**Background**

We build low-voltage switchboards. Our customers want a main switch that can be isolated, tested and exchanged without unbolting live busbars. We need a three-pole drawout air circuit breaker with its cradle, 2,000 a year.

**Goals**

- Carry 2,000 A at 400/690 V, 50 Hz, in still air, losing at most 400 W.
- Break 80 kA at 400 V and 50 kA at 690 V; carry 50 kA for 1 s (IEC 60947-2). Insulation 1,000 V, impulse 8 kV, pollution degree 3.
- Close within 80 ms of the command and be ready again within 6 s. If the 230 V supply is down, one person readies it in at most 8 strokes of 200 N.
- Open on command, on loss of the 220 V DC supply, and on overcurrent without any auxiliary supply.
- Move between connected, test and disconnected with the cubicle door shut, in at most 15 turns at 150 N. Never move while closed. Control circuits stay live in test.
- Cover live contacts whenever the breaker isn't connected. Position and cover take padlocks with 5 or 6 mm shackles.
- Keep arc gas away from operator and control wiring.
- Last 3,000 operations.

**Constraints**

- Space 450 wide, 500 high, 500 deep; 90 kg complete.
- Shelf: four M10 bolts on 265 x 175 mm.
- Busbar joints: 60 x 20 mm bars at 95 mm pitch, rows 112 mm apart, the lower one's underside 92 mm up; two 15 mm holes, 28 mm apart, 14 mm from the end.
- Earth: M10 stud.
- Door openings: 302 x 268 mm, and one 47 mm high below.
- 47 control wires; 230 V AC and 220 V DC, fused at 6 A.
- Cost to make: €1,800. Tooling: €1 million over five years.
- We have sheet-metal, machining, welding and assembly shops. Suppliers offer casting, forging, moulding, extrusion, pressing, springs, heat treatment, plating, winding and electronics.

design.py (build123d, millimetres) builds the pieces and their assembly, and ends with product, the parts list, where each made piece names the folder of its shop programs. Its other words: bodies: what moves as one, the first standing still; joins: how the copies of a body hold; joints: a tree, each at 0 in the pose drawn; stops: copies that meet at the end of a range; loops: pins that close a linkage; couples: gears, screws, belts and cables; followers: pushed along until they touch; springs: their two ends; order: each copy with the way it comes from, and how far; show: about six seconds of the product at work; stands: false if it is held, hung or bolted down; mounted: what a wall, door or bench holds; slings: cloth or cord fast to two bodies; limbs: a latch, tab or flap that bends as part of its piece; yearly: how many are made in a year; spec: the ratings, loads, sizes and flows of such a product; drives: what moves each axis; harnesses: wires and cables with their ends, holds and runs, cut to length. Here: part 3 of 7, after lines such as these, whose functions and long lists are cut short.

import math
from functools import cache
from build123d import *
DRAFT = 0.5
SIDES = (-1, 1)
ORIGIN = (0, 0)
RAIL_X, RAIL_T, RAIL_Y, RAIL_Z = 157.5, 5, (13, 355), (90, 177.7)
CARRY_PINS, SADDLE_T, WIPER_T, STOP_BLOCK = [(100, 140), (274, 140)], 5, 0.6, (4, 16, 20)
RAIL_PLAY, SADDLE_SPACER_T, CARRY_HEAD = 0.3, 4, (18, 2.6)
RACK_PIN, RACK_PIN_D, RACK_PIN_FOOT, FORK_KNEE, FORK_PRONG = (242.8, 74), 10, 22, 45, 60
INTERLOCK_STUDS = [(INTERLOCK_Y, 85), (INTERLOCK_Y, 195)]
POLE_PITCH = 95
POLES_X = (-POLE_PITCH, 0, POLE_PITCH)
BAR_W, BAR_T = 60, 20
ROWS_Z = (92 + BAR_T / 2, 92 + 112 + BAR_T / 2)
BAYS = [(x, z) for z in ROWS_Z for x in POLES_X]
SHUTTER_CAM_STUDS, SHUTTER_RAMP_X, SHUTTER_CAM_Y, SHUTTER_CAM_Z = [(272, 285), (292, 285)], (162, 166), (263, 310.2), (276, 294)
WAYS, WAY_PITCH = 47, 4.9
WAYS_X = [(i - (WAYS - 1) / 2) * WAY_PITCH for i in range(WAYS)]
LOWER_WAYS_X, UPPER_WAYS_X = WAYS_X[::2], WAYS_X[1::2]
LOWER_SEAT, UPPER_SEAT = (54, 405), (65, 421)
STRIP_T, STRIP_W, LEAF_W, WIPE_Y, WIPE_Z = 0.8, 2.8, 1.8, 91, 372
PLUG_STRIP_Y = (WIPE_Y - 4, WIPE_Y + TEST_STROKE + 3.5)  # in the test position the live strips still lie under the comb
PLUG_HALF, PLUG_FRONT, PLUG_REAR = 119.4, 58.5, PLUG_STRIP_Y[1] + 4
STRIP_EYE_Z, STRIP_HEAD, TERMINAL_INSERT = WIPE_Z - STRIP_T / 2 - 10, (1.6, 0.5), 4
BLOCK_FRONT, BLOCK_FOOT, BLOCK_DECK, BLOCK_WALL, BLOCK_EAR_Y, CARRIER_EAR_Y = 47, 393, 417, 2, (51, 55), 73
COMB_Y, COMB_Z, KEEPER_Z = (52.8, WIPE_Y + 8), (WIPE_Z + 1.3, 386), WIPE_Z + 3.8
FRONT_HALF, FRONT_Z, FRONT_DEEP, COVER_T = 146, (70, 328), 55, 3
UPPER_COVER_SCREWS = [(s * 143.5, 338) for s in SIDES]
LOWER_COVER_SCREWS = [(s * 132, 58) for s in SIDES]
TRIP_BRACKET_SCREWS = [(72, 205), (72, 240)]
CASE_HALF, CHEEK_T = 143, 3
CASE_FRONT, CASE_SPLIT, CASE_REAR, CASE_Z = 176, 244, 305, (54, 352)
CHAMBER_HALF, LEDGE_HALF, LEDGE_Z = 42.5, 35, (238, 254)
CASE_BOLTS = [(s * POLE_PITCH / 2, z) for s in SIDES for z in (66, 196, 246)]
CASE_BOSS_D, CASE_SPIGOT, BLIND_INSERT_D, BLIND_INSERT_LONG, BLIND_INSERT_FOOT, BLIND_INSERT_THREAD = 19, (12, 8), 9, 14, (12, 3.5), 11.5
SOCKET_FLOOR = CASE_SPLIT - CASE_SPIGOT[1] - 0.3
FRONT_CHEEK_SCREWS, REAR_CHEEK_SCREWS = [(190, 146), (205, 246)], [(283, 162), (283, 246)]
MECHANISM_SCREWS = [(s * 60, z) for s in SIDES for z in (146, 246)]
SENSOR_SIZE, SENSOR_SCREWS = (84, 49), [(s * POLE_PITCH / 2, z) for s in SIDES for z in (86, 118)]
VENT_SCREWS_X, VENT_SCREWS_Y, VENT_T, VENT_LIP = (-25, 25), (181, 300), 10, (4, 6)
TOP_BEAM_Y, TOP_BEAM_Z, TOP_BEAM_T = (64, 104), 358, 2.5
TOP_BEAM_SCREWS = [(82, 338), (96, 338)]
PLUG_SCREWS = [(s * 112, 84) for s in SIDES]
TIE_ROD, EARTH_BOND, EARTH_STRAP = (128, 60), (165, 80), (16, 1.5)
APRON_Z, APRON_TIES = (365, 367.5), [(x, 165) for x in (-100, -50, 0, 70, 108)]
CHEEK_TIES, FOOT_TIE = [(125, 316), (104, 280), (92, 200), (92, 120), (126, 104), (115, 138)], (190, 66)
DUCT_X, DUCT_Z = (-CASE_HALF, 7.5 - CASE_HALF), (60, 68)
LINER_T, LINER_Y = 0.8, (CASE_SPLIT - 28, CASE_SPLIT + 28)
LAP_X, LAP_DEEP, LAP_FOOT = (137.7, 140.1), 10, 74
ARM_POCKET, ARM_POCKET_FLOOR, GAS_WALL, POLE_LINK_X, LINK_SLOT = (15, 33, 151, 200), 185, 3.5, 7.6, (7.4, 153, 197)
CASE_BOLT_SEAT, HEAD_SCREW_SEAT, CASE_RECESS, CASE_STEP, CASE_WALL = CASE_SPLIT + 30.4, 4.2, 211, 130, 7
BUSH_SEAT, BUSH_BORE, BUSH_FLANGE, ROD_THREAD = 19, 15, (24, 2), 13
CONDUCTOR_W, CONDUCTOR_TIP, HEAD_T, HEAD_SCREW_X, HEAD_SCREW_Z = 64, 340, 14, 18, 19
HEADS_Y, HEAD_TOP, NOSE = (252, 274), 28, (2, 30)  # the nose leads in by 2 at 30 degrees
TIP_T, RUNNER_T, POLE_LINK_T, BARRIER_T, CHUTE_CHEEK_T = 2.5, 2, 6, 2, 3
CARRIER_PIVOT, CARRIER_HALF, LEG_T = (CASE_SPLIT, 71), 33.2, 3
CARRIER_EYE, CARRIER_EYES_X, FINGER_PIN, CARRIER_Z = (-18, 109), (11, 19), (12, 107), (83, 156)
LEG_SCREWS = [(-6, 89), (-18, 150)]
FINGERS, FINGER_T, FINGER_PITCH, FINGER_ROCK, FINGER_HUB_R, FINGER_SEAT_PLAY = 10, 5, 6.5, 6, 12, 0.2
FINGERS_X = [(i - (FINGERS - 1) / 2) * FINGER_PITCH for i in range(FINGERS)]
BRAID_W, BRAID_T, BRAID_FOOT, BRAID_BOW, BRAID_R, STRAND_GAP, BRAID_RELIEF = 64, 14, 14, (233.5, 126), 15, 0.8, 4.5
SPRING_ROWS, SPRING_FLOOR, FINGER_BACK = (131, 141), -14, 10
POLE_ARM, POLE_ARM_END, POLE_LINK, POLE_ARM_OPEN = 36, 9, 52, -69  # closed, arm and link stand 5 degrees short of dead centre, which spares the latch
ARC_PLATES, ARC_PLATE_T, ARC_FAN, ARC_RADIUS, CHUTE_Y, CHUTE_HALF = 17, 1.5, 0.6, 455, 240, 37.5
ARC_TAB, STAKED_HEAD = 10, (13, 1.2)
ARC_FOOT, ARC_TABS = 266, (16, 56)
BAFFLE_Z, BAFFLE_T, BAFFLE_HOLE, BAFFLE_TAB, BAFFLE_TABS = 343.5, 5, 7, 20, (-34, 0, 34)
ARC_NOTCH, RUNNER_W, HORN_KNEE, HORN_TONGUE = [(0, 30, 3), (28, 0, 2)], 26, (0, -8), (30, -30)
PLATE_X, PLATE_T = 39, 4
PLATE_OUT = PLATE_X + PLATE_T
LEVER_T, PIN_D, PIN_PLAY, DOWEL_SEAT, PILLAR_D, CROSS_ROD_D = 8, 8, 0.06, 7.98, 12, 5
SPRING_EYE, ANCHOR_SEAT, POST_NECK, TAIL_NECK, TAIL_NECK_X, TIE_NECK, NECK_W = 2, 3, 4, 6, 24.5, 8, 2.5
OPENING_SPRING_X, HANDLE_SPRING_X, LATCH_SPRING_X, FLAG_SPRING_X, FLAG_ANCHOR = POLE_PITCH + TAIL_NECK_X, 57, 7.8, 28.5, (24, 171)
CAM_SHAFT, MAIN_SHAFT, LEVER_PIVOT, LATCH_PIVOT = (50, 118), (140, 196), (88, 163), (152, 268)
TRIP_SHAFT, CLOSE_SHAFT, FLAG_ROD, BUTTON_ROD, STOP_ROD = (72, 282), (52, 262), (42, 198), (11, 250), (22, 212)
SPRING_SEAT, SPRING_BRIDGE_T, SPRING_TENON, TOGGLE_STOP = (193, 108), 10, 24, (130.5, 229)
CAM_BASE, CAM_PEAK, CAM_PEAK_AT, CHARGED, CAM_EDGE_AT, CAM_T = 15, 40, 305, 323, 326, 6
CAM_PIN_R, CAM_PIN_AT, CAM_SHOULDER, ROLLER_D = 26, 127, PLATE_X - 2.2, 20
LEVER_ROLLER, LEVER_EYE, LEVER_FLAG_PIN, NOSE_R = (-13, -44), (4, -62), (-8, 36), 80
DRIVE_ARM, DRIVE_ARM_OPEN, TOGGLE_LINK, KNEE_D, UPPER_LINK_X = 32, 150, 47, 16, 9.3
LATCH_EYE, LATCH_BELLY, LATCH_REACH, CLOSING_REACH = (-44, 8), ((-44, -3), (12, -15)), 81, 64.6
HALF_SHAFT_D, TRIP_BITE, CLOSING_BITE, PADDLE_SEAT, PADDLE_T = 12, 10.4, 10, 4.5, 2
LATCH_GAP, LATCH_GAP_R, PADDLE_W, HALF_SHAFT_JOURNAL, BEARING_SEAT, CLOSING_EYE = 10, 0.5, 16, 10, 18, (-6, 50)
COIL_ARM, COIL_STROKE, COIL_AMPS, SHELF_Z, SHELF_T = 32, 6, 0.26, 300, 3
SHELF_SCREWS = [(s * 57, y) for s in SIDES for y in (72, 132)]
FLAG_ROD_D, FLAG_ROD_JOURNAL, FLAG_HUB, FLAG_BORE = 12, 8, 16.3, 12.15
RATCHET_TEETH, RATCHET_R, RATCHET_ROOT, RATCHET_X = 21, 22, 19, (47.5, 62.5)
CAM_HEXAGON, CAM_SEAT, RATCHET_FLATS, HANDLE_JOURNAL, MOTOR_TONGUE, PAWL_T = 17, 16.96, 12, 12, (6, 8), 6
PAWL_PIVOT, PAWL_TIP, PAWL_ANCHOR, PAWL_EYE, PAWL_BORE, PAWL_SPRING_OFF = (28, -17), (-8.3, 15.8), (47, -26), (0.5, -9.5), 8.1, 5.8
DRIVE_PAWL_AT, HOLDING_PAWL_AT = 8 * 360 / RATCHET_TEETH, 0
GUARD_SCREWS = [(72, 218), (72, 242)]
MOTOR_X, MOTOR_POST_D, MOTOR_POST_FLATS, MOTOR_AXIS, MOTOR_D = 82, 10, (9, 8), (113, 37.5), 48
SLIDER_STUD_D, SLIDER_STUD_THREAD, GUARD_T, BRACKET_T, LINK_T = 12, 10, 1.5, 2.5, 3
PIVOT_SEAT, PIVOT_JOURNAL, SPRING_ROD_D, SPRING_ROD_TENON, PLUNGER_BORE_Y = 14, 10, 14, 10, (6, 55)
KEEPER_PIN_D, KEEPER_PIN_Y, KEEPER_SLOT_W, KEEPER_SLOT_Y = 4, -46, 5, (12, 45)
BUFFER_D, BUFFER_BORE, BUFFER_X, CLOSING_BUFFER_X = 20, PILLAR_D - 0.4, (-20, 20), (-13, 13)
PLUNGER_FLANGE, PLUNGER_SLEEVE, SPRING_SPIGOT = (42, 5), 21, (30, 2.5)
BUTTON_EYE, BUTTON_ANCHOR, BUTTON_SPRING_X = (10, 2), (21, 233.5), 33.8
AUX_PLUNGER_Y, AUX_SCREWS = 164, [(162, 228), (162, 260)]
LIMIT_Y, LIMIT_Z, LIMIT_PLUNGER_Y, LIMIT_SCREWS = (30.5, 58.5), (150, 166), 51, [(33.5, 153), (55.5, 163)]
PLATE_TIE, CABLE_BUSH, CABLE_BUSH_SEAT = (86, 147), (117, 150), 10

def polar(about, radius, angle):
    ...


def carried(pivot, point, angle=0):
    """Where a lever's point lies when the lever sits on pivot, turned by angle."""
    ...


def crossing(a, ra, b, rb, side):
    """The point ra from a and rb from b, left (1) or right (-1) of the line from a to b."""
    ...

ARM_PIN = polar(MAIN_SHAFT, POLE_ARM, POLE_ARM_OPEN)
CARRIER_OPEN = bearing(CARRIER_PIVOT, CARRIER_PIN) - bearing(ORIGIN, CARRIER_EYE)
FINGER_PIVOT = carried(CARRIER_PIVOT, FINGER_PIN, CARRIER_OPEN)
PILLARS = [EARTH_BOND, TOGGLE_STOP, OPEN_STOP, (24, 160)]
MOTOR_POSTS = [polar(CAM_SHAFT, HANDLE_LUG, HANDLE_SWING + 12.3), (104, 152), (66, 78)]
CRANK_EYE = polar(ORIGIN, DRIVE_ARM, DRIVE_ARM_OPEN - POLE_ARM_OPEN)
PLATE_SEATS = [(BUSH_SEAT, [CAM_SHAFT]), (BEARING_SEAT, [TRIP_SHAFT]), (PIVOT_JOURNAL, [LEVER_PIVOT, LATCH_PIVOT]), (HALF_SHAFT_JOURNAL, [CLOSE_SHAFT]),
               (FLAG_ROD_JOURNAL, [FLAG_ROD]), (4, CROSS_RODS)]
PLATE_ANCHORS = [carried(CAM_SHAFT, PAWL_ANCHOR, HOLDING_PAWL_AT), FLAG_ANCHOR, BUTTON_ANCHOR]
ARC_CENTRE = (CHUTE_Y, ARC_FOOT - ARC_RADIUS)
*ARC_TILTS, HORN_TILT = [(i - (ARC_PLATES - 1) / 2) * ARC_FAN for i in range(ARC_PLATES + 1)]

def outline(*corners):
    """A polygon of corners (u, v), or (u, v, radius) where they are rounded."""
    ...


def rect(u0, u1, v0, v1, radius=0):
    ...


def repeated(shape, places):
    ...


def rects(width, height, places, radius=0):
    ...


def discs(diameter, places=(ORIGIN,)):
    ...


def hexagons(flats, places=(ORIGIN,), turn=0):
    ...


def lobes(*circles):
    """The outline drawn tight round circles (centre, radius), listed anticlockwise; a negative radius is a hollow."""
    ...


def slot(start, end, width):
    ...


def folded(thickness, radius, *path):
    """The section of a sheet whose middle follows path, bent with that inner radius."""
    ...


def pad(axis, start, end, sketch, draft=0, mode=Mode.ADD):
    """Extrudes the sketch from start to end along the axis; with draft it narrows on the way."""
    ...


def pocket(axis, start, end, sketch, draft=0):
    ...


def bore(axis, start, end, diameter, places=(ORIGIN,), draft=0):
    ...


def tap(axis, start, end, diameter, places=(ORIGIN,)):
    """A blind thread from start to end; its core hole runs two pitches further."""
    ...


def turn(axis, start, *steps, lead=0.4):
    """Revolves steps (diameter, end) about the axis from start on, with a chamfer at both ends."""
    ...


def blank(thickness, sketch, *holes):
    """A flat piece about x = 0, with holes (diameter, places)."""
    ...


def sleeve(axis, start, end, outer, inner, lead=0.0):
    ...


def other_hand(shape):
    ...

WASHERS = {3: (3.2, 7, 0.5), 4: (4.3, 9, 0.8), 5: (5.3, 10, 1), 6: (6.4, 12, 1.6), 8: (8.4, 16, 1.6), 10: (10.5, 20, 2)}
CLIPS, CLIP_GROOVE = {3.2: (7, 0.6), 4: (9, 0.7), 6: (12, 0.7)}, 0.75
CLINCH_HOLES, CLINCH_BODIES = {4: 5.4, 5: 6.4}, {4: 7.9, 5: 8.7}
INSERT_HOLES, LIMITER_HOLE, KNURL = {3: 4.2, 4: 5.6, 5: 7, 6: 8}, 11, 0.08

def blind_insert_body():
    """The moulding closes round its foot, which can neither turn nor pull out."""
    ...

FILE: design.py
def fixed_contact(seat):
    """A leaf from its screw terminal down to the plug's strip, on which it presses; without the breaker its tail rests on the comb's rear bar."""
    y, z = seat[0] - STRIP_T / 2, seat[1]
    with BuildPart() as piece:
        pad("x", -LEAF_W / 2, LEAF_W / 2, folded(STRIP_T, 1.6, (y, z), (y, 383), (WIPE_Y - 7, WIPE_Z + 6.5), (WIPE_Y, WIPE_Z - 0.8), (WIPE_Y + 5.5, KEEPER_Z + 1.2),
                                                 (WIPE_Y + 10.5, KEEPER_Z + 1.2)))
        pad("y", seat[0] - STRIP_T, seat[0], rect(-3.5, 3.5, BLOCK_FOOT, z + 4.5, 0.8))
        bore("y", y - 1, y + 1, 3.2, [(0, z)])
    return piece.part


@cache
def make_lower_secondary_contact():
    return fixed_contact(LOWER_SEAT)


@cache
def make_upper_secondary_contact():
    return fixed_contact(UPPER_SEAT)


@cache
def make_secondary_plug():
    """Ribs part the strips, and deep barriers their solder tabs; the wires leave rearward, tied up under the apron. Its rear corners lead it into the carrier."""
    top, (front, rear), (under, over) = WIPE_Z - STRIP_T, PLUG_STRIP_Y, APRON_Z
    ribs = [x - WAY_PITCH / 2 for x in WAYS_X + [WAYS_X[-1] + WAY_PITCH]]
    flank = [(PLUG_HALF, PLUG_FRONT, 1), (PLUG_HALF, PLUG_REAR - 6), (PLUG_HALF - 1.5, PLUG_REAR)]
    rib = outline((-0.7, PLUG_FRONT + 1), (0.7, PLUG_FRONT + 1), (0.7, rear + 1), (0.3, rear + 3), (-0.3, rear + 3), (-0.7, rear + 1))
    with BuildPart() as piece:
        pad("z", TOP_BEAM_Z, top, outline(*flank, *[(-x, *rest) for x, *rest in flank[::-1]]), DRAFT)
        pocket("z", TOP_BEAM_Z, top - 3, rect(-116.5, 116.5, PLUG_FRONT + 2, PLUG_REAR - 2), DRAFT)
        pocket("x", -120, 120, outline((TOP_BEAM_Y[1], TOP_BEAM_Z), (rear, under), (PLUG_REAR + 1, under), (PLUG_REAR + 1, TOP_BEAM_Z)))
        pad("z", under, over, rect(-117.5, 117.5, PLUG_REAR - 1.5, CASE_FRONT - VENT_LIP[0] - 0.5), DRAFT)  # apron over the coils
        pocket("z", over, under, rects(5, 2.5, [(x, y + s * 3.5) for x, y in APRON_TIES for s in SIDES]), DRAFT)
        pad("z", top - 3, TOP_BEAM_Z, discs(7, PLUG_SCREWS), DRAFT)
        pad("z", top - 3, TOP_BEAM_Z, rects(4, 2, [(x + math.copysign(4, x), y) for x, y in PLUG_SCREWS]), DRAFT)
        bore("z", TOP_BEAM_Z, top - 2.5, 2.8, PLUG_SCREWS)
        for y, way in ((front + STRIP_T, 1), (rear - STRIP_T, -1)):  # room for the strips' bends
            pocket("x", -114.4, 114.4, outline((y, top - STRIP_T), (y + way * STRIP_T, top), (y, top)))
        pad("z", top - 1, top + 1.6, repeated(rib, [(x, 0) for x in ribs]))
        pocket("z", top + 1.6, top - 2.2, rects(7, 2.4, [(x, PLUG_FRONT) for x in LOWER_WAYS_X], 1), DRAFT)  # notches along the front edge
        pad("z", top - 3, top - 4.5, rects(1.2, 6, [(x, front + 1) for x in ribs[1:-1]]))
        pad("z", top - 3, STRIP_EYE_Z - 4.5, rects(1.4, 8, [(x, rear - 0.5) for x in ribs[1:-1]]), DRAFT)
        pocket("z", top - 3, top, rects(STRIP_W - 0.06, STRIP_T, [(x, y) for x in WAYS_X for y in (front + STRIP_T / 2, rear - STRIP_T / 2)]))
    return piece.part


def plug_strip(thick, long):
    """A staple. Its front leg ends under the deck in a head of that size; its rear leg is a 2.8 x 0.8 tab to DIN 46244, with an eye for the wire."""
    front, rear, top, deck = PLUG_STRIP_Y[0] + STRIP_T / 2, PLUG_STRIP_Y[1] - STRIP_T / 2, WIPE_Z - STRIP_T / 2, WIPE_Z - STRIP_T - 3
    with BuildPart() as piece:
        pad("x", -STRIP_W / 2, STRIP_W / 2, folded(STRIP_T, STRIP_T, (front, deck), (front, top), (rear, top), (rear, STRIP_EYE_Z - 2)))
        pad("z", deck, deck - long, rects(STRIP_W, thick, [(0, front)]))
        bore("y", rear - 1, rear + 1, 1.2, [(0, STRIP_EYE_Z)])
    return piece.part


@cache
def make_plug_strip():
    return plug_strip(*STRIP_HEAD)


# Casings and poles

def chambers(half, z0, z1):
    return rects(2 * half, z1 - z0, [(x, (z0 + z1) / 2) for x in POLES_X], 1.5)


def cheek_bosses(z0, z1):
    return rects(8, z1 - z0, [(s * (CASE_HALF - 8), (z0 + z1) / 2) for s in SIDES], 1.5)


def arm_pockets(wall=0):
    """The outer ones take the tailed pins too, with the hooks of the opening springs."""
    half, tail, low, high = ARM_POCKET
    with BuildSketch(mode=Mode.PRIVATE) as sketch:
        for x in POLES_X:
            add(rect(*(x + s * (wall + (tail if s * x > 0 else half)) for s in SIDES), low - wall, high + wall, 1.5))
    return sketch.sketch


def joint_tongues(width):
    """Tongues in the walls between the poles lengthen the creepage path across the joint; they run on through the spigots round the bolts."""
    z0, z1 = CASE_BOLTS[0][1], CASE_Z[1] - 6
    return rects(width, z1 - z0 + width, [(s * POLE_PITCH / 2, (z0 + z1) / 2) for s in SIDES], 1)


def joint_laps(inner, outer, foot, top):
    """In the outer walls a lip of the rear casing laps inside the front one: the gas presses it shut, and the path to the cheek is over 14."""
    return rects(outer - inner, top - foot, [(s * (inner + outer) / 2, (foot + top) / 2) for s in SIDES], 0.5)


def vent_screws(*rows):
    return [(x + u, y) for y in rows for x in POLES_X for u in VENT_SCREWS_X]


def pivot_seats(wall):
    """Half of each carrier's bearing, and the bosses of the lower casing bolts."""
    pad("y", wall, CASE_SPLIT, rects(10, 22, [(x + s * 27.5, 69) for x in POLES_X for s in SIDES], 1), DRAFT)
    pad("y", wall, CASE_SPLIT, discs(CASE_BOSS_D, CASE_BOLTS[::3]), DRAFT)
    for x in POLES_X:
        bore("x", x - CARRIER_HALF, x + CARRIER_HALF, 10.2, [CARRIER_PIVOT])


def cheek_inserts(places):
    for s in SIDES:
        bore("x", s * CASE_HALF, s * (CASE_HALF - 9), INSERT_HOLES[5], places)


def duct(floor):
    """A groove in the left flank takes the sensors' leads to the front; the cheek closes it."""
    pad("y", floor, CASE_SPLIT, rect(DUCT_X[0] + 2, DUCT_X[1] + 3.5, DUCT_Z[0] - 3, DUCT_Z[1] + 3.5, 1.5), DRAFT)
    pocket("x", *DUCT_X, rect(CASE_FRONT, CASE_REAR + 1, *DUCT_Z), DRAFT)
    pocket("x", DUCT_X[0], DUCT_X[1] + LINER_T, rect(LINER_Y[0] - 0.4, LINER_Y[1] + 0.4, DUCT_Z[0] - LINER_T - 0.1, DUCT_Z[1] + LINER_T + 0.1), DRAFT)


def liner_section():
    (mouth, floor), (low, high) = DUCT_X, DUCT_Z
    return [(mouth + 0.1, low), (floor, low), (floor, high), (mouth + 0.1, high), (mouth + 0.1, high + LINER_T), (floor + LINER_T, high + LINER_T),
            (floor + LINER_T, low - LINER_T), (mouth + 0.1, low - LINER_T)]


@cache
def make_duct_liner():
    """An insulating channel, bedded in silicone, that bridges the casings' joint between the first pole and the sensors' leads."""
    with BuildPart() as piece:
        pad("y", *LINER_Y, outline(*liner_section()))
    return piece.part


@cache
def make_front_casing():
    """The inserts for the casing bolts and the mechanism are moulded in."""
    (z0, z1), recess, step, cored = CASE_Z, CASE_RECESS, CASE_STEP, SOCKET_FLOOR - BLIND_INSERT_LONG - 3
    with BuildPart() as piece:
        pad("x", -CASE_HALF, CASE_HALF, outline((recess, z0 + 0.4), (CASE_SPLIT, z0), (CASE_SPLIT, z1), (CASE_FRONT, z1), (CASE_FRONT, step + 0.4, 2), (recess, step, 3)))
        pocket("y", CASE_SPLIT, recess + 6, chambers(CHAMBER_HALF, z0 + 6, LEDGE_Z[0]), DRAFT)
        pocket("y", CASE_SPLIT, CASE_FRONT + CASE_WALL, chambers(CHAMBER_HALF, step + 6, LEDGE_Z[0]), DRAFT)
        pocket("y", CASE_SPLIT, CASE_FRONT + 10, chambers(LEDGE_HALF, LEDGE_Z[0] - 4, LEDGE_Z[1] + 4), DRAFT)
        pocket("y", CASE_SPLIT, CASE_FRONT + 10, chambers(CHAMBER_HALF, LEDGE_Z[1], z1 + 4), DRAFT)
        for x in POLES_X:
            pocket("x", x - 40, x + 40, outline((recess + 3, step + 7), (recess + 7, step - 3), (recess + 7, step + 7)))
        pad("y", CASE_FRONT + 6, 198, cheek_bosses(step + 4, 154), DRAFT)
        for (x, z), (low, high) in zip(MECHANISM_SCREWS, 2 * [(step + 4, 156), (LEDGE_Z[0] - 2, LEDGE_Z[1])]):
            pad("y", CASE_FRONT + 6, 194, rect(x - 10, x + 10, low, high, 1.5), DRAFT)
            pocket("y", CASE_FRONT, cored if z > LEDGE_Z[0] else 196, rects(5, 9, [(math.copysign(POLE_PITCH / 2, x), z)], 2), DRAFT)  # coring
        pocket("y", CASE_FRONT, 196, rects(5, 9, [(s * (CASE_HALF - 7), sum(LEDGE_Z) / 2) for s in SIDES], 2), DRAFT)
        pad("y", CASE_FRONT + 6, CASE_SPLIT, discs(CASE_BOSS_D + 0.5, CASE_BOLTS[1::3]), DRAFT)
        bore("y", CASE_FRONT, cored, 9, CASE_BOLTS[1::3], DRAFT)
        pivot_seats(recess + 5)
        duct(recess + 5)
        pocket("y", CASE_SPLIT, CASE_SPLIT - 4.3, joint_tongues(3.5), DRAFT)
        pocket("y", CASE_SPLIT, CASE_SPLIT - LAP_DEEP - 0.3, joint_laps(LAP_X[0] - 0.7, LAP_X[1] + 0.25, LAP_FOOT - 0.3, z1 + 4), DRAFT)
        # The pole arms swing into blind pockets; only the drive links pass into the chambers, through close slots
        wide, foot, top = LINK_SLOT
        pad("y", CASE_FRONT + CASE_WALL - 1, ARM_POCKET_FLOOR + GAS_WALL, arm_pockets(GAS_WALL), DRAFT)
        pocket("y", CASE_FRONT, ARM_POCKET_FLOOR, arm_pockets(), DRAFT)
        pocket("y", ARM_POCKET_FLOOR + GAS_WALL, ARM_POCKET_FLOOR,
               rects(wide, top - foot, [(x + s * POLE_LINK_X, (foot + top) / 2) for x in POLES_X for s in SIDES], 0.5), DRAFT)
        bore("y", CASE_SPLIT, SOCKET_FLOOR, CASE_SPIGOT[0] + 0.5, CASE_BOLTS, DRAFT)
        add([seat * blind_insert_body() for seat in PLACES["Casing insert"] + PLACES["Mechanism insert"]], mode=Mode.SUBTRACT)
        cheek_inserts(FRONT_CHEEK_SCREWS)
        bore("z", z1, z1 - 12, INSERT_HOLES[4], vent_screws(VENT_SCREWS_Y[0]))
    return piece.part


@cache
def make_rear_casing():
    (z0, z1), (low, high) = CASE_Z, (y + HEAD_T for y in HEADS_Y)
    with BuildPart() as piece:
        pad("x", -CASE_HALF, CASE_HALF, outline((CASE_SPLIT, z0), (CASE_REAR, z0 + 0.6), (CASE_REAR, z1), (CASE_SPLIT, z1)))
        pocket("y", CASE_SPLIT, low, chambers(CHAMBER_HALF, z0 + 6, LEDGE_Z[0]), DRAFT)
        pocket("y", CASE_SPLIT, high, chambers(CHAMBER_HALF, 134.5, LEDGE_Z[0]), DRAFT)
        pocket("y", CASE_SPLIT, high, chambers(LEDGE_HALF, LEDGE_Z[0] - 4, LEDGE_Z[1] + 4), DRAFT)
        pocket("y", CASE_SPLIT, CASE_REAR - 10, chambers(CHAMBER_HALF, LEDGE_Z[1], z1 + 4), DRAFT)
        pad("y", high + 1, 274, cheek_bosses(153, 171), DRAFT)
        pivot_seats(low + 1)
        pad("y", high + 1, CASE_SPLIT, discs(CASE_BOSS_D, CASE_BOLTS[1::3]), DRAFT)
        pad("y", CASE_SPLIT, CASE_SPLIT - CASE_SPIGOT[1], discs(CASE_SPIGOT[0], CASE_BOLTS), DRAFT)
        pad("y", CASE_SPLIT, CASE_SPLIT - 4, joint_tongues(3), DRAFT)
        pad("y", CASE_SPLIT, CASE_SPLIT - LAP_DEEP, joint_laps(*LAP_X, LAP_FOOT, z1 - 0.2), DRAFT)
        pocket("y", CASE_REAR, low + 12, chambers(CHAMBER_HALF, 77, 129), DRAFT)  # sensor pockets
        pocket("y", CASE_REAR, low + 8, chambers(36, z0 + 6, 72), DRAFT)
        duct(low + 1)
        pocket("y", CASE_REAR, low + 12, rect(DUCT_X[0] + 4, POLES_X[0], z0 + 6, 72), DRAFT)  # ways from the sensors to the duct
        pocket("y", CASE_REAR, CASE_REAR - 14, rect(POLES_X[0], POLES_X[2], z0 + 6, 72), DRAFT)
        pocket("y", CASE_REAR, CASE_REAR - 18, chambers(14, 68, 81), DRAFT)
        pocket("y", low + 12, low + 7, rects(5, 51.4, [(x + s * 39.7, 103) for x in POLES_X for s in SIDES], 1), DRAFT)  # coring
        pocket("y", CASE_REAR, high + 8, chambers(CHAMBER_HALF, 134, 234), DRAFT)
        pocket("y", CASE_REAR, high + 8, chambers(39, 228, 250), DRAFT)
        pad("y", high + 7, CASE_REAR, discs(CASE_BOSS_D, CASE_BOLTS[1::3]), DRAFT)
        pocket("y", CASE_REAR, CASE_REAR - 3, chambers(38, 260, 334))
        for wall, z in zip((low, high), ROWS_Z):
            screws = [(x + s * HEAD_SCREW_X, z + HEAD_SCREW_Z) for x in POLES_X for s in SIDES]
            pocket("y", wall + 13, wall, rects(CONDUCTOR_W + 0.7, BAR_T + 0.7, [(x, z) for x in POLES_X]), DRAFT)
            bore("y", wall, wall + 13, 6.6, screws)
            bore("y", wall + 13, wall + HEAD_SCREW_SEAT, 12.6, screws, DRAFT)
        bore("y", CASE_SPLIT - CASE_SPIGOT[1], CASE_BOLT_SEAT, 7.2, CASE_BOLTS, DRAFT)
        bore("y", CASE_REAR, CASE_BOLT_SEAT, 13, CASE_BOLTS, DRAFT)
        bore("y", CASE_REAR, CASE_REAR - 10, 2.8, SENSOR_SCREWS)
        cheek_inserts(REAR_CHEEK_SCREWS)
        bore("z", z1, z1 - 12, INSERT_HOLES[4], vent_screws(VENT_SCREWS_Y[1]))
    return piece.part


def conductor(front, relief=0):
    """With relief, the head's face falls back above the braid's foot."""
    back, half, (lead, angle) = front + HEAD_T, BAR_T / 2, NOSE
    nose = CONDUCTOR_TIP - lead / math.tan(math.radians(angle))
    face = [(front + relief, HEAD_TOP, 3), (front, BRAID_FOOT - half)] if relief else [(front, HEAD_TOP)]
    with BuildPart() as piece:
        pad("x", -CONDUCTOR_W / 2, CONDUCTOR_W / 2, outline(
            (front, -half), (nose, -half), (CONDUCTOR_TIP, lead - half), (CONDUCTOR_TIP, half - lead), (nose, half), (back, half), (back, HEAD_TOP), *face))
        bore("y", back, front, 6, [(s * HEAD_SCREW_X, HEAD_SCREW_Z) for s in SIDES])
    return piece.part


@cache
def make_lower_conductor():
    return conductor(HEADS_Y[0], BRAID_RELIEF)


@cache
def make_upper_conductor():
    return conductor(HEADS_Y[1])


@cache
def make_fixed_tip():
    return blank(CONDUCTOR_W / 2 - 0.4, rect(-TIP_T, 0, -8, 6))


@cache
def make_moving_tip():
    return blank(FINGER_T, outline((0, -5), (TIP_T - 0.8, -5), (TIP_T + 0.25, 0, 12), (TIP_T - 0.8, 5), (0, 5)))


@cache
def make_arc_runner():
    foot, back = HEADS_Y[1] - 1, CASE_REAR - 12
    return blank(RUNNER_W, folded(RUNNER_T, 3, (foot, 223), (foot, 246), (back, 270), (back, 335)))


@cache
def make_moving_finger():
    """Drawn as it stands on the fixed contact; at rest its springs rock it onto the carrier's ledge. The back of its hub is round about the pin."""
    def at_rest(u, v, radius=0):
        return (*carried(ORIGIN, (u, v), FINGER_ROCK), radius)

    def off_hub(angle, u):
        return u, (FINGER_HUB_R - u * math.cos(math.radians(angle))) / math.sin(math.radians(angle))

    back, upper, lower = FINGER_BACK - FINGER_PIN[0], 135, 205
    hub = polar(ORIGIN, FINGER_HUB_R / math.cos(math.radians(lower - upper) / 2), (upper + lower) / 2)
    return blank(FINGER_T, outline(at_rest(-10, -26, 1), at_rest(4, -26, 1), (11, -4, 8), (13, 26, 3), (13, 43), (14.5, 48, 2), (14.2, 57, 4),
                                   at_rest(back, 54, 6), at_rest(*off_hub(upper, back), 4), at_rest(*hub, FINGER_HUB_R), at_rest(*off_hub(lower, -10), 4)),
                 (PIN_D + 0.2, [ORIGIN]))


@cache
def make_contact_carrier():
    """A short circuit presses each finger's hub into the trough, straight behind the drive links' eyes, so that the pin is spared."""
    ledge, (foot, top) = FINGER_PIN[0] - 10, CARRIER_Z
    fins = [x + FINGER_PITCH / 2 for x in FINGERS_X[:-1]] + [s * (CARRIER_HALF - 0.68) for s in SIDES]
    with BuildPart() as piece:
        pad("y", -6, -27, rects(CARRIER_EYES_X[1] - CARRIER_EYES_X[0], 32, [(s * sum(CARRIER_EYES_X) / 2, 112) for s in SIDES]), DRAFT)  # eyes for the drive links
        pad("x", -20, 20, outline((-27, 100, 8), (-6, 97), (-6, 126), (-22.5, 126), (-27, 114, 8)), mode=Mode.INTERSECT)
        pad("x", -CARRIER_HALF, CARRIER_HALF, outline((-12, foot + 0.2, 2), (ledge, foot), (ledge, 94), (1, 95), (1, 122.5), (4, 126), (4, top, 2), (-23, top - 0.3, 3),
                                                      (-23, 124, 2), (-8, 122, 2), (-8, 97, 2), (-12, 95, 1)))
        bore("x", -CARRIER_HALF, CARRIER_HALF, 2 * (FINGER_HUB_R + FINGER_SEAT_PLAY), [FINGER_PIN])
        pad("y", 3.5, 12, rects(1.36, 7, [(x, 150) for x in fins]), DRAFT)  # fins guide the fingers and keep gas off the springs
        pad("y", ledge - 0.5, ledge + 7, rects(1.36, 9, [(x, 88.5) for x in fins]), DRAFT)
        bore("y", 4, SPRING_FLOOR, 5.4, [(x, z) for x in FINGERS_X for z in SPRING_ROWS], DRAFT)
        bore("x", -20, 20, PIN_D, [CARRIER_EYE])
        for s in SIDES:
            bore("x", s * CARRIER_HALF, s * (CARRIER_HALF - 12), 3.3, LEG_SCREWS)
    return piece.part


@cache
def make_carrier_leg():
    return blank(LEG_T, outline((-9, -9, 8.9), (7.8, -9, 7), (7.8, 62, 20), (22, 100, 10), (20, 116, 6), (2, 156, 3), (-24, 156, 5), (-24, 140, 5),
                                (-7, 122, 5), (-7, 100, 5), (-12.3, 94, 5)),
                 (PIN_D + 0.1, [ORIGIN, FINGER_PIN]), (4.5, LEG_SCREWS))


@cache
def make_carrier_axle():
    with BuildPart() as piece:
        turn("x", -CARRIER_HALF - LEG_T - 0.5, (7.95, -CARRIER_HALF), (10, CARRIER_HALF), (7.95, CARRIER_HALF + LEG_T + 0.5))
    return piece.part


def headed_pin(grip, tailed=False):
    """A pin about the middle of its grip, with a groove for a clip; a necked tail on its head takes a spring or a flag."""
    half, d = grip / 2, PIN_D - PIN_PLAY
    head, neck = -half - 2, -TAIL_NECK_X - NECK_W / 2
    start = [neck - 1.5, (d, neck), (TAIL_NECK, neck + NECK_W), (d, head)] if tailed else [head]
    with BuildPart() as piece:
        turn("x", *start, (12, -half), (d, half), (6, half + CLIP_GROOVE), (d, half + 2.2), lead=0.3)
    return piece.part


PIN_GRIPS = {"Link pin": 22.4, "Tailed pin": 22.4, "Carrier pin": 38.4, "Finger pin": 2 * (CARRIER_HALF + LEG_T) + 0.2}


@cache
def make_link_pin():
    return headed_pin(PIN_GRIPS["Link pin"])


@cache
def make_tailed_pin():
    return headed_pin(PIN_GRIPS["Tailed pin"], tailed=True)


@cache
def make_carrier_pin():
    return headed_pin(PIN_GRIPS["Carrier pin"])


@cache
def make_finger_pin():
    return headed_pin(PIN_GRIPS["Finger pin"])

@cache
def make_pole_link():
    return blank(POLE_LINK_T, slot(ORIGIN, (POLE_LINK, 0), 17), (PIN_D, [ORIGIN, (POLE_LINK, 0)]))


@cache
def make_braid():
    """Two slack strands for each finger are welded under its tail; all end in one compacted foot on the face of the lower conductor."""
    def tail(v):
        return carried(FINGER_PIVOT, (-3, v), CARRIER_OPEN)

    middle, foot = HEADS_Y[0] - BRAID_T / 2, ROWS_Z[0] - BAR_T / 2
    loop = [(middle, foot + BRAID_FOOT + 6), BRAID_BOW, tail(-34)]
    with BuildPart() as piece:
        pad("x", -BRAID_W / 2, BRAID_W / 2, folded(BRAID_T, BRAID_R - BRAID_T / 2, (middle, foot), *loop, tail(-26)))
        pocket("x", -BRAID_W / 2, BRAID_W / 2, folded(STRAND_GAP, BRAID_R - STRAND_GAP / 2, (middle, foot + BRAID_FOOT), *loop, tail(-25)))
        pocket("z", foot + BRAID_FOOT, FINGER_PIVOT[1], rects(STRAND_GAP, 60, [(x + FINGER_PITCH / 2, middle) for x in FINGERS_X[:-1]]))
    return piece.part


def chute_plate(wide, long, foot):
    """A plate whose tabs end, outside the cheeks, in heads of that size; foot is half of its lower edge, from the middle."""
    cheek = CHUTE_HALF + CHUTE_CHEEK_T
    tabs = [corner for z in ARC_TABS for corner in ((CHUTE_HALF, z - ARC_TAB / 2), (cheek, z - ARC_TAB / 2), (cheek, z + ARC_TAB / 2), (CHUTE_HALF, z + ARC_TAB / 2))]
    middle, *half = [*foot, (CHUTE_HALF, 0, 2), *tabs, (CHUTE_HALF, 72, 2)]
    with BuildPart() as piece:
        through = ("y", -ARC_PLATE_T / 2, ARC_PLATE_T / 2)
        pad(*through, outline(middle, *half, *[(-x, *rest) for x, *rest in half[::-1]]))
        pad(*through, rects(long, wide, [(s * (cheek + long / 2), z) for s in SIDES for z in ARC_TABS]))
    return piece.part


def arc_plate(wide, long):
    """Its notch draws the arc in."""
    return chute_plate(wide, long, ARC_NOTCH)


def arc_horn(wide, long):
    """The foremost plate: its tongue takes the arc off the open fingers' toes, and stretches it under the whole stack."""
    with BuildPart() as piece:
        pad("x", -RUNNER_W / 2, RUNNER_W / 2, folded(ARC_PLATE_T, 2 * ARC_PLATE_T, ORIGIN, HORN_KNEE, polar(HORN_KNEE, *HORN_TONGUE)))
        add(chute_plate(wide, long, [ORIGIN]))
    return piece.part


@cache
def make_arc_plate():
    return arc_plate(*STAKED_HEAD)


@cache
def make_arc_horn():
    return arc_horn(*STAKED_HEAD)


@cache
def make_chute_cheek():
    with BuildPart() as piece:
        pad("x", -CHUTE_CHEEK_T / 2, CHUTE_CHEEK_T / 2, rect(CHUTE_Y - 53.5, CHUTE_Y + 54.5, LEDGE_Z[1] + 0.5, CASE_Z[1], 2))
        slots = [Location(polar(ARC_CENTRE, ARC_RADIUS + z, 90 + tilt), tilt) for tilt in (*ARC_TILTS, HORN_TILT) for z in ARC_TABS]
        pocket("x", -2, 2, repeated(slot((0, 0.3 - ARC_TAB / 2), (0, ARC_TAB / 2 - 0.3), ARC_PLATE_T + 0.2), slots))
        pocket("x", -2, 2, repeated(slot((0.6 - BAFFLE_TAB / 2, 0), (BAFFLE_TAB / 2 - 0.6, 0), BAFFLE_T + 0.2), [(CHUTE_Y + y, BAFFLE_Z) for y in BAFFLE_TABS]))
    return piece.part


@cache
def make_chute_baffle():
    with BuildPart() as piece:
        through = ("z", -BAFFLE_T / 2, BAFFLE_T / 2)
        pad(*through, rect(-CHUTE_HALF, CHUTE_HALF, -52, 52))
        pad(*through, rects(2 * CHUTE_CHEEK_T, BAFFLE_TAB, [(s * CHUTE_HALF, y) for s in SIDES for y in BAFFLE_TABS]))
        with GridLocations(11, 11, 6, 9):
            Hole(BAFFLE_HOLE / 2)
    return piece.part


@cache
def make_chute_cover():
    """It holds the chute down against the gas, and its lips tie the tops of the two casings together."""
    thick, deep = VENT_LIP
    rim = rect(-47, 47, CASE_FRONT - thick, CASE_REAR + thick, 3)
    with BuildPart() as piece:
        for end in (VENT_T, -deep):
            pad("z", 0, end, rim, 1)
        pocket("z", -deep, 0, rect(-50, 50, CASE_FRONT - 0.2, CASE_REAR + 0.2), 1)
        pocket("z", VENT_T, 0, rects(30, 5, [(s * 18, CHUTE_Y + 11 * i) for s in SIDES for i in range(-3, 5)], 2), 1)
        bore("z", VENT_T, 0, 4.7, [(x, y) for x in VENT_SCREWS_X for y in VENT_SCREWS_Y], 1)
    return piece.part


@cache
def make_current_sensor():
    with BuildPart() as piece:
        pad("y", HEADS_Y[0] + HEAD_T + 12, CASE_REAR, rects(*SENSOR_SIZE, [ORIGIN], 6))
        pocket("y", 0, CASE_REAR, rects(CONDUCTOR_W + 1, BAR_T + 1, [ORIGIN]))
    return piece.part


@cache
def make_sensor_cover():
    with BuildPart() as piece:
        through = ("y", CASE_REAR, CASE_REAR + BARRIER_T)
        pad(*through, rect(-CASE_HALF, CASE_HALF, 56, 132, 3))
        pocket(*through, rects(CONDUCTOR_W + 2, BAR_T + 2, BAYS[:3], 2.5))
        bore(*through, 3.8, SENSOR_SCREWS)
    return piece.part


# Breaker frame

@cache
def make_right_cheek():
    inner, outer, front = CASE_HALF, CASE_HALF + CHEEK_T, FRONT_DEEP + COVER_T
    with BuildPart() as piece:
        pad("x", inner, outer, outline((66, 50), (CASE_REAR, 50, 4), (CASE_REAR, 300, 4), (150, 330, 10), (112, 350, 4), (70, 350, 3), (70, 322, 3),
                                       (front + 0.5, 322, 2), (front + 0.5, 71, 2), (66, 71)))
        pad("z", 50, 68, folded(CHEEK_T, CHEEK_T, (inner + 1.5, 67), (inner + 1.5, front + 1.5), (123, front + 1.5)))
        bore("y", front, front + CHEEK_T, CLINCH_HOLES[5], LOWER_COVER_SCREWS[1:])
        for diameter, places in ((5.5, FRONT_CHEEK_SCREWS + REAR_CHEEK_SCREWS + TOP_BEAM_SCREWS + TRIP_BRACKET_SCREWS + AUX_SCREWS + [TIE_ROD, EARTH_BOND]),
                                 (6.5, MOTOR_POSTS),  # a key reaches the motor's screws through these
                                 (BUSH_SEAT, [MAIN_SHAFT]), (PIN_D + 0.1, CARRY_PINS), (RACK_PIN_FOOT + 0.1, [RACK_PIN]), (4, SHUTTER_CAM_STUDS),
                                 (22, [(160, 302)])):  # the last takes a hook
            bore("x", inner, outer, diameter, places)
        pocket("x", inner, outer, rects(3, 6, [(y + s * 4, z) for y, z in CHEEK_TIES for s in SIDES], 1))  # bridges for cable ties
        pocket("x", inner, outer, rects(6, 3, [(FOOT_TIE[0], FOOT_TIE[1] + s * 4) for s in SIDES], 1))
    return piece.part


@cache
def make_left_cheek():
    return other_hand(make_right_cheek())


def cheek_pin(foot, *steps):
    with BuildPart() as piece:
        turn("z", -CHEEK_T, (foot - 0.05, 0), *steps, lead=0.6)
    return piece.part


@cache
def make_carrying_pin():
    """Its head hooks behind the saddle, so that the breaker ties its two rails together."""
    head, thick = CARRY_HEAD
    middle = RAIL_X - SADDLE_SPACER_T / 2 - CASE_HALF - CHEEK_T
    return cheek_pin(PIN_D, (12, middle - thick / 2), (head, middle + thick / 2))


@cache
def make_racking_pin():
    """Its wide foot spreads a short circuit's 7 kN into the cheek."""
    return cheek_pin(RACK_PIN_FOOT, (RACK_PIN_D, 8))


@cache
def make_right_shutter_cam():
    """Its corner throws the lever between the test position and the point where the conductors reach the shutter."""
    foot, (inner, outer), (front, rear), (z0, z1) = CASE_HALF + CHEEK_T, SHUTTER_RAMP_X, SHUTTER_CAM_Y, SHUTTER_CAM_Z
    with BuildPart() as piece:
        pad("x", inner, foot, rect(front, rear - 3, z0, z1, 4), DRAFT)
        pad("x", inner, outer, outline((front, z0, 4), (rear, z0, 2), (rear, z1, 2), (front, z1, 4)), DRAFT)
        bore("x", foot, outer, 4.5, SHUTTER_CAM_STUDS)
        pocket("x", outer, foot + 3, rect(front + 3, rear - 6, z0 + 3, z1 - 3, 2), DRAFT)
    return piece.part


@cache
def make_left_shutter_cam():
    return other_hand(make_right_shutter_cam())


@cache
def make_top_beam():
    (front, rear), top, wall = TOP_BEAM_Y, TOP_BEAM_Z - TOP_BEAM_T / 2, CASE_HALF - TOP_BEAM_T / 2
    with BuildPart() as piece:
        pad("y", front + 10, rear, folded(TOP_BEAM_T, TOP_BEAM_T, (-wall, 329), (-wall, top), (wall, top), (wall, 329)))
        pad("x", -135, 135, folded(TOP_BEAM_T, TOP_BEAM_T, (front + TOP_BEAM_T / 2, 329), (front + TOP_BEAM_T / 2, top), (front + 11, top)))
        pad("y", front, front + TOP_BEAM_T, rect(-151, 151, 329, 348, 2))
        bore("y", front, front + TOP_BEAM_T, CLINCH_HOLES[5], UPPER_COVER_SCREWS)
        bore("x", -CASE_HALF, CASE_HALF, CLINCH_HOLES[5], TOP_BEAM_SCREWS)
        bore("z", 350, TOP_BEAM_Z, 3.8, PLUG_SCREWS)
    return piece.part


def tapped_rod(diameter, half, thread):
    with BuildPart() as piece:
        turn("x", -half, (diameter, half))
        for s in SIDES:
            tap("x", s * half, s * (half - ROD_THREAD), thread)
    return piece.part


@cache
def make_tie_rod():
    """The opening springs and the handle's spring hook into its necks."""
    with BuildPart() as piece:
        add(tapped_rod(10, CASE_HALF, 5))
        revolve(rects(NECK_W, 2, [(x, TIE_NECK / 2 + 1) for x in (-OPENING_SPRING_X, HANDLE_SPRING_X, OPENING_SPRING_X)]), Axis.X, mode=Mode.SUBTRACT)
    return piece.part


@cache
def make_earth_strap():
    """It bonds the mechanism, with its motor and coils, to the right cheek."""
    wide, thick = EARTH_STRAP
    left, right = PLATE_OUT + thick / 2, CASE_HALF - thick / 2
    with BuildPart() as piece:
        pad("y", -wide / 2, wide / 2, folded(thick, thick, (left, 8), (left, -14), (right, -14), (right, 8)))
        fillet(piece.edges().filter_by(Axis.X).group_by(Axis.Z)[-1], 2)
        bore("x", PLATE_OUT, PLATE_OUT + thick, 6.6)
        bore("x", CASE_HALF - thick, CASE_HALF, 5.5)
    return piece.part


# Mechanism

@cache
def mechanism_plate():
    middle, flange, shelf = PLATE_X + PLATE_T / 2, CASE_FRONT - PLATE_T / 2, SHELF_Z - PLATE_T / 2
    with BuildPart() as piece:
        through = ("x", PLATE_X, PLATE_OUT)
        pad(*through, outline((15, 78, 4), (54, 78, 2), (59, 75, 2), (59, 68, 2), (180, 68, 10), (209, 82, 4), (209, 127, 4), (165, 127, 3), (165, 289, 4), (44, 289, 6),
                              (20, 260, 4), (5.5, 257, 3), (5.5, 249, 3), (9, 242, 2), (15, 240, 2)))
        for _, z in MECHANISM_SCREWS[2:]:
            pad("z", z - 15, z + 15, folded(PLATE_T, PLATE_T, (middle, 164), (middle, flange), (76, flange)))
        for (_, y), half in zip(SHELF_SCREWS[2:], (14, 9)):
            pad("y", y - half, y + half, folded(PLATE_T, PLATE_T, (middle, 288.5), (middle, shelf), (65, shelf)))
        bore("y", 165, CASE_FRONT, 6.6, MECHANISM_SCREWS[2:])
        bore("z", 290, SHELF_Z, 4, SHELF_SCREWS[2:])
        pocket(*through, slot(MAIN_SHAFT, (180, MAIN_SHAFT[1]), 20.2))  # the poles press the shaft into the end of this slot
        pocket(*through, rects(SPRING_BRIDGE_T + 0.2, SPRING_TENON + 0.2, [(SPRING_SEAT[0] + SPRING_BRIDGE_T / 2 - 0.1, SPRING_SEAT[1])]))
        for diameter, places in (*PLATE_SEATS, (6.4, PILLARS), (13, [ARM_PIN])):  # the middle pole's pin goes in through the last
            bore(*through, diameter, places)
    return piece.part


@cache
def make_right_mechanism_plate():
    with BuildPart() as piece:
        add(mechanism_plate())
        for diameter, places in ((6, MOTOR_POSTS), (PIN_D, [carried(CAM_SHAFT, PAWL_PIVOT, HOLDING_PAWL_AT)]),
                                 (ANCHOR_SEAT, PLATE_ANCHORS), (3, LIMIT_SCREWS), (4, GUARD_SCREWS), (CABLE_BUSH_SEAT, [CABLE_BUSH])):
            bore("x", PLATE_X, PLATE_OUT, diameter, places)
        pocket("x", PLATE_X, PLATE_OUT, rects(6, 4, [(PLATE_TIE[0], PLATE_TIE[1] + s * 4) for s in SIDES], 1))  # bridge for a cable tie
    return piece.part


@cache
def make_left_mechanism_plate():
    with BuildPart() as piece:
        add(other_hand(mechanism_plate()))
        bore("x", -PLATE_OUT, -PLATE_X, 6, INTERLOCK_STUDS)
        bore("x", -PLATE_OUT, -PLATE_X, ANCHOR_SEAT, [BUTTON_ANCHOR])
        pocket("x", -PLATE_OUT, -PLATE_X, rect(91, 115, 279, SHELF_Z, 2))  # the trip bar stops on its floor
    return piece.part


@cache
def make_frame_pillar():
    return tapped_rod(PILLAR_D, PLATE_X, 6)


@cache
def make_opening_buffer():
    """The middle pole's arm and links land on it as the breaker opens."""
    return sleeve("x", *BUFFER_X, BUFFER_D, BUFFER_BORE)


@cache
def make_closing_buffer():
    """The toggle's knee and links land on it just past centre."""
    return sleeve("x", *CLOSING_BUFFER_X, BUFFER_D, BUFFER_BORE)


def cross_shaft(diameter, journal):
    with BuildPart() as piece:
        turn("x", -PLATE_OUT, (journal - 0.05, 0.1 - PLATE_X), (diameter, PLATE_X - 0.1), (journal - 0.05, PLATE_OUT), lead=0.3)
    return piece.part


@cache
def make_pivot_shaft():
    with BuildPart() as piece:
        add(cross_shaft(PIVOT_SEAT - 1, PIVOT_JOURNAL))
        turn("x", -LEVER_T / 2 - 2, (17, -LEVER_T / 2), (PIVOT_SEAT + 0.04, LEVER_T / 2 + 0.5), lead=0.55)
    return piece.part


@cache
def make_flag_rod():
    """It carries both flags, and between them the closing latch, against which the handle can be forced."""
    return cross_shaft(FLAG_ROD_D - PIN_PLAY, FLAG_ROD_JOURNAL)


@cache
def make_cross_rod():
    return cross_shaft(CROSS_ROD_D, 4)


@cache
def make_shaft_bush():
    with BuildPart() as piece:
        turn("z", -PLATE_T, (BUSH_SEAT + 0.04, 0), BUSH_FLANGE, lead=0.3)
        bore("z", -PLATE_T, BUSH_FLANGE[1], BUSH_BORE)
    return piece.part


@cache
def make_main_shaft():
    end, shoulder = CASE_HALF + CHEEK_T, CASE_HALF - 2.2
    with BuildPart() as piece:
        turn("x", -end, (14.94, -shoulder), (20, shoulder), (14.94, end), lead=0.8)
    return piece.part


@cache
def make_pole_arm():
    return blank(LEVER_T, lobes((ORIGIN, 16), ((POLE_ARM, 0), POLE_ARM_END)), (20.1, [ORIGIN]), (PIN_D, [(POLE_ARM, 0)]))


@cache
def make_drive_arm():
    with BuildPart() as piece:
        add(make_pole_arm())
        add(blank(LEVER_T, lobes((ORIGIN, 16), (CRANK_EYE, 8)), (20.1, [ORIGIN]), (PIN_D, [CRANK_EYE])))
    return piece.part


@cache
def make_lower_link():
    return blank(LINK_T, slot(ORIGIN, (TOGGLE_LINK, 0), 15.6), (PIN_D, [ORIGIN, (TOGGLE_LINK, 0)]))


@cache
def make_upper_link():
    with BuildPart() as piece:
        add(make_lower_link())
        bore("x", -2, 2, 6, [(TOGGLE_LINK / 2, 0)])
    return piece.part


@cache
def make_link_spacer():
    with BuildPart() as piece:
        turn("x", -UPPER_LINK_X - 1.5, (6.04, 1.5 - UPPER_LINK_X), (9, UPPER_LINK_X - 1.5), (6.04, UPPER_LINK_X + 1.5), lead=0.3)
    return piece.part


@cache
def make_knee_roller():
    return sleeve("x", -4.3, 4.3, KNEE_D, PIN_D, 0.3)


@cache
def make_cam_roller():
    return sleeve("x", -3.3, 3.3, ROLLER_D, PIN_D, 0.3)


def latch_tip(pivot, reach, shaft):
    """Where a latch touches its half-shaft, seen from its pivot."""
    return crossing(ORIGIN, reach, (shaft[0] - pivot[0], shaft[1] - pivot[1]), HALF_SHAFT_D / 2, 1)


TRIP_TIP, CLOSING_TIP = latch_tip(LATCH_PIVOT, LATCH_REACH, TRIP_SHAFT), latch_tip(FLAG_ROD, CLOSING_REACH, CLOSE_SHAFT)


@cache
def make_trip_latch():
    """Drawn latched: the top of its tip bears on the trip half-shaft."""
    return blank(LEVER_T, outline(TRIP_TIP, (-80, 1, 2), (*LATCH_BELLY[0], 20), (*LATCH_BELLY[1], 11), (12, 12, 11), (-46, 18, 12), (-70, TRIP_TIP[1], 6)),
                 (PIVOT_SEAT, [ORIGIN]), (PIN_D, [LATCH_EYE]))


@cache
def make_closing_latch():
    """Its foot stops the cam pin; its head bears on the closing half-shaft."""
    stop = STOP_ROD[0] + CROSS_ROD_D / 2 - FLAG_ROD[0]
    return blank(LEVER_T, outline((-2, -51, 1), (4, -53), (4, -42, 10), (11, 4, 8), (-5, 25, 10), (-5, 36, 8), (3, 55, 6), CLOSING_TIP, (-3, 63.5, 1.5),
                                  (stop, 37, 10), (stop, 10, 6), (-9, -8, 10)), (FLAG_ROD_D, [ORIGIN]), (SPRING_EYE, [CLOSING_EYE]))


@cache
def make_storage_lever():
    with BuildPart() as piece:
        through = ("x", -LEVER_T / 2, LEVER_T / 2)
        pad(*through, lobes((LEVER_ROLLER, 9), (LEVER_EYE, 8.5), (ORIGIN, 14)))
        pad(*through, outline((-13, 0), (13, 0), (10, 30, 20), (*polar(ORIGIN, 50, 74), 20), polar(ORIGIN, 90, 79), polar(ORIGIN, 90, 94),
                              (-8, 50, 20), (-17, 36, 7)))
        pad(*through, discs(2 * NOSE_R), mode=Mode.INTERSECT)
        bore(*through, PIVOT_SEAT)
        bore(*through, PIN_D, [LEVER_ROLLER, LEVER_EYE])
        bore(*through, DOWEL_SEAT, [LEVER_FLAG_PIN])
    return piece.part


@cache
def make_charging_cam():
    """A spiral rises to the peak, sinks a little so that the spring drives it onto the latch, and drops away."""
    start = 12
    rise = [polar(ORIGIN, CAM_BASE + (CAM_PEAK - CAM_BASE) * (1.3 * k / 20 - 0.3 * (k / 20) ** 2), -start - (CAM_PEAK_AT - start) * k / 20) for k in range(21)]
    edge, foot = polar(ORIGIN, CAM_PEAK - 1.2, -CAM_EDGE_AT), polar(ORIGIN, CAM_BASE, 45)
    with BuildPart() as piece:
        with BuildSketch(Plane.YZ) as track:
            with BuildLine():
                Spline(*rise)
                ThreePointArc(rise[-1], polar(ORIGIN, CAM_PEAK - 0.4, -(CAM_PEAK_AT + CAM_EDGE_AT) / 2), edge)
                Line(edge, foot)
                ThreePointArc(foot, (CAM_BASE, 0), rise[0])
            make_face()
            fillet(track.vertices().sort_by_distance(foot)[0], 6.5)
        extrude(amount=CAM_T / 2, both=True)
        pocket("x", -CAM_T, CAM_T, hexagons(CAM_SEAT))
        bore("x", -CAM_T, CAM_T, DOWEL_SEAT, [polar(ORIGIN, CAM_PIN_R, CAM_PIN_AT)])
    return piece.part


@cache
def make_charging_shaft():
    (thick, long), end = MOTOR_TONGUE, MOTOR_X + 6
    with BuildPart() as piece:
        turn("x", -PLATE_OUT, (BUSH_BORE - PIN_PLAY, RATCHET_X[1] + 0.3), (HANDLE_JOURNAL - PIN_PLAY, end))
        pad("x", -CAM_SHOULDER, CAM_SHOULDER, hexagons(CAM_HEXAGON))
        pocket("x", RATCHET_X[0], RATCHET_X[1] + 0.3, rects(20, 4, [(0, s * (RATCHET_FLATS / 2 + 2)) for s in SIDES]))
        pocket("x", end - long, end, rects(20, thick, [(0, s * thick) for s in SIDES]))  # tongue for the motor
    return piece.part


@cache
def make_spring_plunger():
    """The storage lever's rollers run on its face; its spigot centres the outer spring and seats the inner one.
    The rod's pin runs in its slot, and holds the preloaded pack together outside the mechanism."""
    (rim, flange), (spigot, high) = PLUNGER_FLANGE, SPRING_SPIGOT
    with BuildPart() as piece:
        turn("y", 0, (rim, flange), (spigot, flange + high), (PLUNGER_SLEEVE, PLUNGER_BORE_Y[1]))
        bore("y", *PLUNGER_BORE_Y, SPRING_ROD_D)
        pocket("z", 0, rim, slot(*((0, y) for y in KEEPER_SLOT_Y), KEEPER_SLOT_W))
    return piece.part


@cache
def make_spring_seat_washer():
    spigot, high = SPRING_SPIGOT
    return sleeve("y", -high, 0, spigot, WASHERS[SPRING_ROD_TENON][0])


@cache
def make_spring_rod():
    with BuildPart() as piece:
        turn("y", -52, (SPRING_ROD_D - PIN_PLAY, -SPRING_SPIGOT[1]), (SPRING_ROD_TENON + 0.04, SPRING_BRIDGE_T), lead=0.8)
        bore("z", -SPRING_ROD_D, SPRING_ROD_D, KEEPER_PIN_D, [(0, KEEPER_PIN_Y)])
    return piece.part


@cache
def make_spring_bridge():
    with BuildPart() as piece:
        through = ("y", 0, SPRING_BRIDGE_T)
        pad(*through, rects(2 * PLATE_X - 0.2, 40, [ORIGIN], 2))
        pad(*through, rects(2 * PLATE_OUT, SPRING_TENON, [ORIGIN]))
        bore(*through, SPRING_ROD_TENON)
    return piece.part
